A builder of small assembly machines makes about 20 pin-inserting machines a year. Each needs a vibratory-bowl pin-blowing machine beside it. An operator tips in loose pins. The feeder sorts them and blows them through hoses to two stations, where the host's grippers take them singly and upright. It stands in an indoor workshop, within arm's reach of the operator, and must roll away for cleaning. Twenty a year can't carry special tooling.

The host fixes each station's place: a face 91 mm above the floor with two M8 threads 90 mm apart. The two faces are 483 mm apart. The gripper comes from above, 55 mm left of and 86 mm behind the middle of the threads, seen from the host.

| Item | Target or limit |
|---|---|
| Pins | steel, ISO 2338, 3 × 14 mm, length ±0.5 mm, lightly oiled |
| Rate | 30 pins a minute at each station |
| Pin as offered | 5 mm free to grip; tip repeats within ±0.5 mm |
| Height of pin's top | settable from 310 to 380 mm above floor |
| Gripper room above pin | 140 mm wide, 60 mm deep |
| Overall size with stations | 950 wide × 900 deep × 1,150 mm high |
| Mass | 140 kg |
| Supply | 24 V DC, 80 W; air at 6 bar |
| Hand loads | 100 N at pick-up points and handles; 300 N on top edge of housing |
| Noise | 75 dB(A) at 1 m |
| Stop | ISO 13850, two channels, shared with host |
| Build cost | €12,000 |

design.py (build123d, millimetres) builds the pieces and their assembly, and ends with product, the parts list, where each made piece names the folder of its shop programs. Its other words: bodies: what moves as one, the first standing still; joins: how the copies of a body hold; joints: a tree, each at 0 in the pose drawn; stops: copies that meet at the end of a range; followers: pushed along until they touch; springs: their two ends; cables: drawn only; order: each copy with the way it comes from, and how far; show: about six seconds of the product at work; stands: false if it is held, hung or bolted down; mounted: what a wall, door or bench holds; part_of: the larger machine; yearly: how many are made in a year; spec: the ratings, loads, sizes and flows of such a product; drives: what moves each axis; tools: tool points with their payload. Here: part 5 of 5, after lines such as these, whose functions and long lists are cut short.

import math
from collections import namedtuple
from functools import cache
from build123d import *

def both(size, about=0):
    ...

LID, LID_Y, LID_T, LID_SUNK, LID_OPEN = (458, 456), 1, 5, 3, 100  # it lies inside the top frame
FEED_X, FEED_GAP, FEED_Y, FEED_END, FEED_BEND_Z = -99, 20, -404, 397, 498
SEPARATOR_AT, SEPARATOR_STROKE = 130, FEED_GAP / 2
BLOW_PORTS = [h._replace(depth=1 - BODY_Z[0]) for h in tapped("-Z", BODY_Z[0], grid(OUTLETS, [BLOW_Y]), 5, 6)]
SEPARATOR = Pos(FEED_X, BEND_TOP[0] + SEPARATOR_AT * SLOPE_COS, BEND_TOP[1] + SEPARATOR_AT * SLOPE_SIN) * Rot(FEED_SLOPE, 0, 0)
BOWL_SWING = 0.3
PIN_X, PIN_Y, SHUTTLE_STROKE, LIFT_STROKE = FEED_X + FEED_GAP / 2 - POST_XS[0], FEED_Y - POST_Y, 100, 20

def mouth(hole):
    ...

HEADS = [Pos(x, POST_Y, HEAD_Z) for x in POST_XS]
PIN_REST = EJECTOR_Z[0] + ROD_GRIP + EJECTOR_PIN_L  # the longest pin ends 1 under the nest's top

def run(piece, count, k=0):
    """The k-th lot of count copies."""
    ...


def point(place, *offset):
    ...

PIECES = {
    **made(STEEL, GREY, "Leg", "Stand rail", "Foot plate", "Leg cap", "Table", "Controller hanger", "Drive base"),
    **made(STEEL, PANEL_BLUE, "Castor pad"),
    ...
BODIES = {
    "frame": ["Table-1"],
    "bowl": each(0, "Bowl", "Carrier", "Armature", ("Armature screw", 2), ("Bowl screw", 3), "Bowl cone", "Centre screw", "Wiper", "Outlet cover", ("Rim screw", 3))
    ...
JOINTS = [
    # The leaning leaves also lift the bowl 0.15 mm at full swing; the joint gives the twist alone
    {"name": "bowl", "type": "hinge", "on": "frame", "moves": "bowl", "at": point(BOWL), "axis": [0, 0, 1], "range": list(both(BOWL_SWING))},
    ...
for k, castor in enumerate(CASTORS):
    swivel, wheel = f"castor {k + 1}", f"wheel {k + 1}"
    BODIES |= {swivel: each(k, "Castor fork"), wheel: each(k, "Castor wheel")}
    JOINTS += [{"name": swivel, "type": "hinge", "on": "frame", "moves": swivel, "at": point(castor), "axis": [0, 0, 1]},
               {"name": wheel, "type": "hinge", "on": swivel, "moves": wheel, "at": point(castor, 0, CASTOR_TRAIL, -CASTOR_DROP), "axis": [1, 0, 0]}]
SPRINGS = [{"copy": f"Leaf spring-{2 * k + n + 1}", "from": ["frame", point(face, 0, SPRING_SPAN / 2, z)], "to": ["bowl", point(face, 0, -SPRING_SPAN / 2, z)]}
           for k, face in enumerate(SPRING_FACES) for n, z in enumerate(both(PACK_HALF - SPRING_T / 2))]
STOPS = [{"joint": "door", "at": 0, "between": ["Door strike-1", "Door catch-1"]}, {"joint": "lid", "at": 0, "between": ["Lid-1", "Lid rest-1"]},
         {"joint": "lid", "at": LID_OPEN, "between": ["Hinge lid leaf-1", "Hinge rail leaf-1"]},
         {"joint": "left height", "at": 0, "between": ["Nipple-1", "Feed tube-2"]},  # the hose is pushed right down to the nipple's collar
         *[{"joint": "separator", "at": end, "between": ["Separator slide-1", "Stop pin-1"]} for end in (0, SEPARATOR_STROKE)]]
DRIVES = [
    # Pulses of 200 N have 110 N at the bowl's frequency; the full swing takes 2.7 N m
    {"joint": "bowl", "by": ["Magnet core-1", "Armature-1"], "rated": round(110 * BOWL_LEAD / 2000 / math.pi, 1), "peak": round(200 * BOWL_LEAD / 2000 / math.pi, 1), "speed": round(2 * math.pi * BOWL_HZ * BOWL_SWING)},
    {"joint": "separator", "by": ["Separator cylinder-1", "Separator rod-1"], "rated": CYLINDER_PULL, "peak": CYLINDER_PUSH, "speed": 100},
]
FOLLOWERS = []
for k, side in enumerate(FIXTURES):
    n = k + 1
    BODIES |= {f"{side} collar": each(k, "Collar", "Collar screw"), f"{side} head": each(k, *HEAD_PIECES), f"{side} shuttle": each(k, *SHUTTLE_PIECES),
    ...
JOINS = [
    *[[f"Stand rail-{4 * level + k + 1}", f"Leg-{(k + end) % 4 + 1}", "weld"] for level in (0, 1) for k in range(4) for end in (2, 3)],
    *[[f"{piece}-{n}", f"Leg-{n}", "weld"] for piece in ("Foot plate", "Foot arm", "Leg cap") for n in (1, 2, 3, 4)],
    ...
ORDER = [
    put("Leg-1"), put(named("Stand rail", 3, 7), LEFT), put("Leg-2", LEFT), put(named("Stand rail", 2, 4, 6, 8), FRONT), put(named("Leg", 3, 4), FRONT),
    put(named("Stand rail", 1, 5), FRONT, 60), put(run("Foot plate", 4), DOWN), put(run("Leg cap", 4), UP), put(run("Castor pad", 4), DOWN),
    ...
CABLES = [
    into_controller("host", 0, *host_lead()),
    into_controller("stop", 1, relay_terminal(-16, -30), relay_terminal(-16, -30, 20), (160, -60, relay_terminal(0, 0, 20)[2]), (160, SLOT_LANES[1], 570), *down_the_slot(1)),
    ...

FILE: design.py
product = {
    "name": "Vibratory-bowl pin-blowing machine",
    "yearly": 20,
    "pieces": PIECES,
    "bodies": BODIES,
    "joins": JOINS,
    "joints": JOINTS,
    "stops": STOPS,
    "followers": FOLLOWERS,
    "springs": SPRINGS,
    "drives": DRIVES,
    "tools": [{"on": f"Ejector-{k + 1}", "at": point(head, PIN_X, PIN_Y, PIN_REST), "payload_kg": 0.01} for k, head in enumerate(HEADS)],
    "cables": CABLES,
    "order": ORDER,
    "show": [
        {"move": {"lid": LID_OPEN, "door": 90, "bowl": BOWL_SWING}, "seconds": 1.2},
        {"move": {"bowl": -BOWL_SWING, "separator": SEPARATOR_STROKE, "left shuttle": SHUTTLE_STROKE}, "seconds": 0.8},
        {"move": {"bowl": BOWL_SWING, "left lift": LIFT_STROKE}, "seconds": 0.5},
        {"move": {"bowl": -BOWL_SWING, "left lift": 0, "separator": 0, "right shuttle": SHUTTLE_STROKE}, "seconds": 0.8},
        {"move": {"bowl": BOWL_SWING, "right lift": LIFT_STROKE, "left shuttle": 0}, "seconds": 0.8},
        {"move": {"bowl": -BOWL_SWING, "right lift": 0, "separator": SEPARATOR_STROKE}, "seconds": 0.5},
        {"move": {"bowl": 0, "right shuttle": 0, "separator": 0, "lid": 0, "door": 0}, "seconds": 1.4},
    ],
    "stands": False,
    "mounted": run("Base plate", 2),  # only the two fixtures are bolted to the host machine; the cabinet stands free on its feet
    "part_of": "pin-inserting assembly machine",
    "spec": {"grams": 124000, "volts": 24, "watts": 80, "size": [862, 885, 1021],
             # The left tube ends in free air; on site that hose is cut longer and pushed on the right fixture's nipple
             "flows": [{"of": "air", "bar": 6, "in": point(SEPARATOR * mouth(port), 0, 0, 2), "out": [x, FEED_Y, FEED_END + 20], "bore": 2,
                        "open": {"separator": SEPARATOR_STROKE * (1 - k)}, "shut": {"separator": SEPARATOR_STROKE * k}}
                       for k, (port, x) in enumerate(zip(BLOW_PORTS, both(FEED_GAP / 2, FEED_X)))]},
}
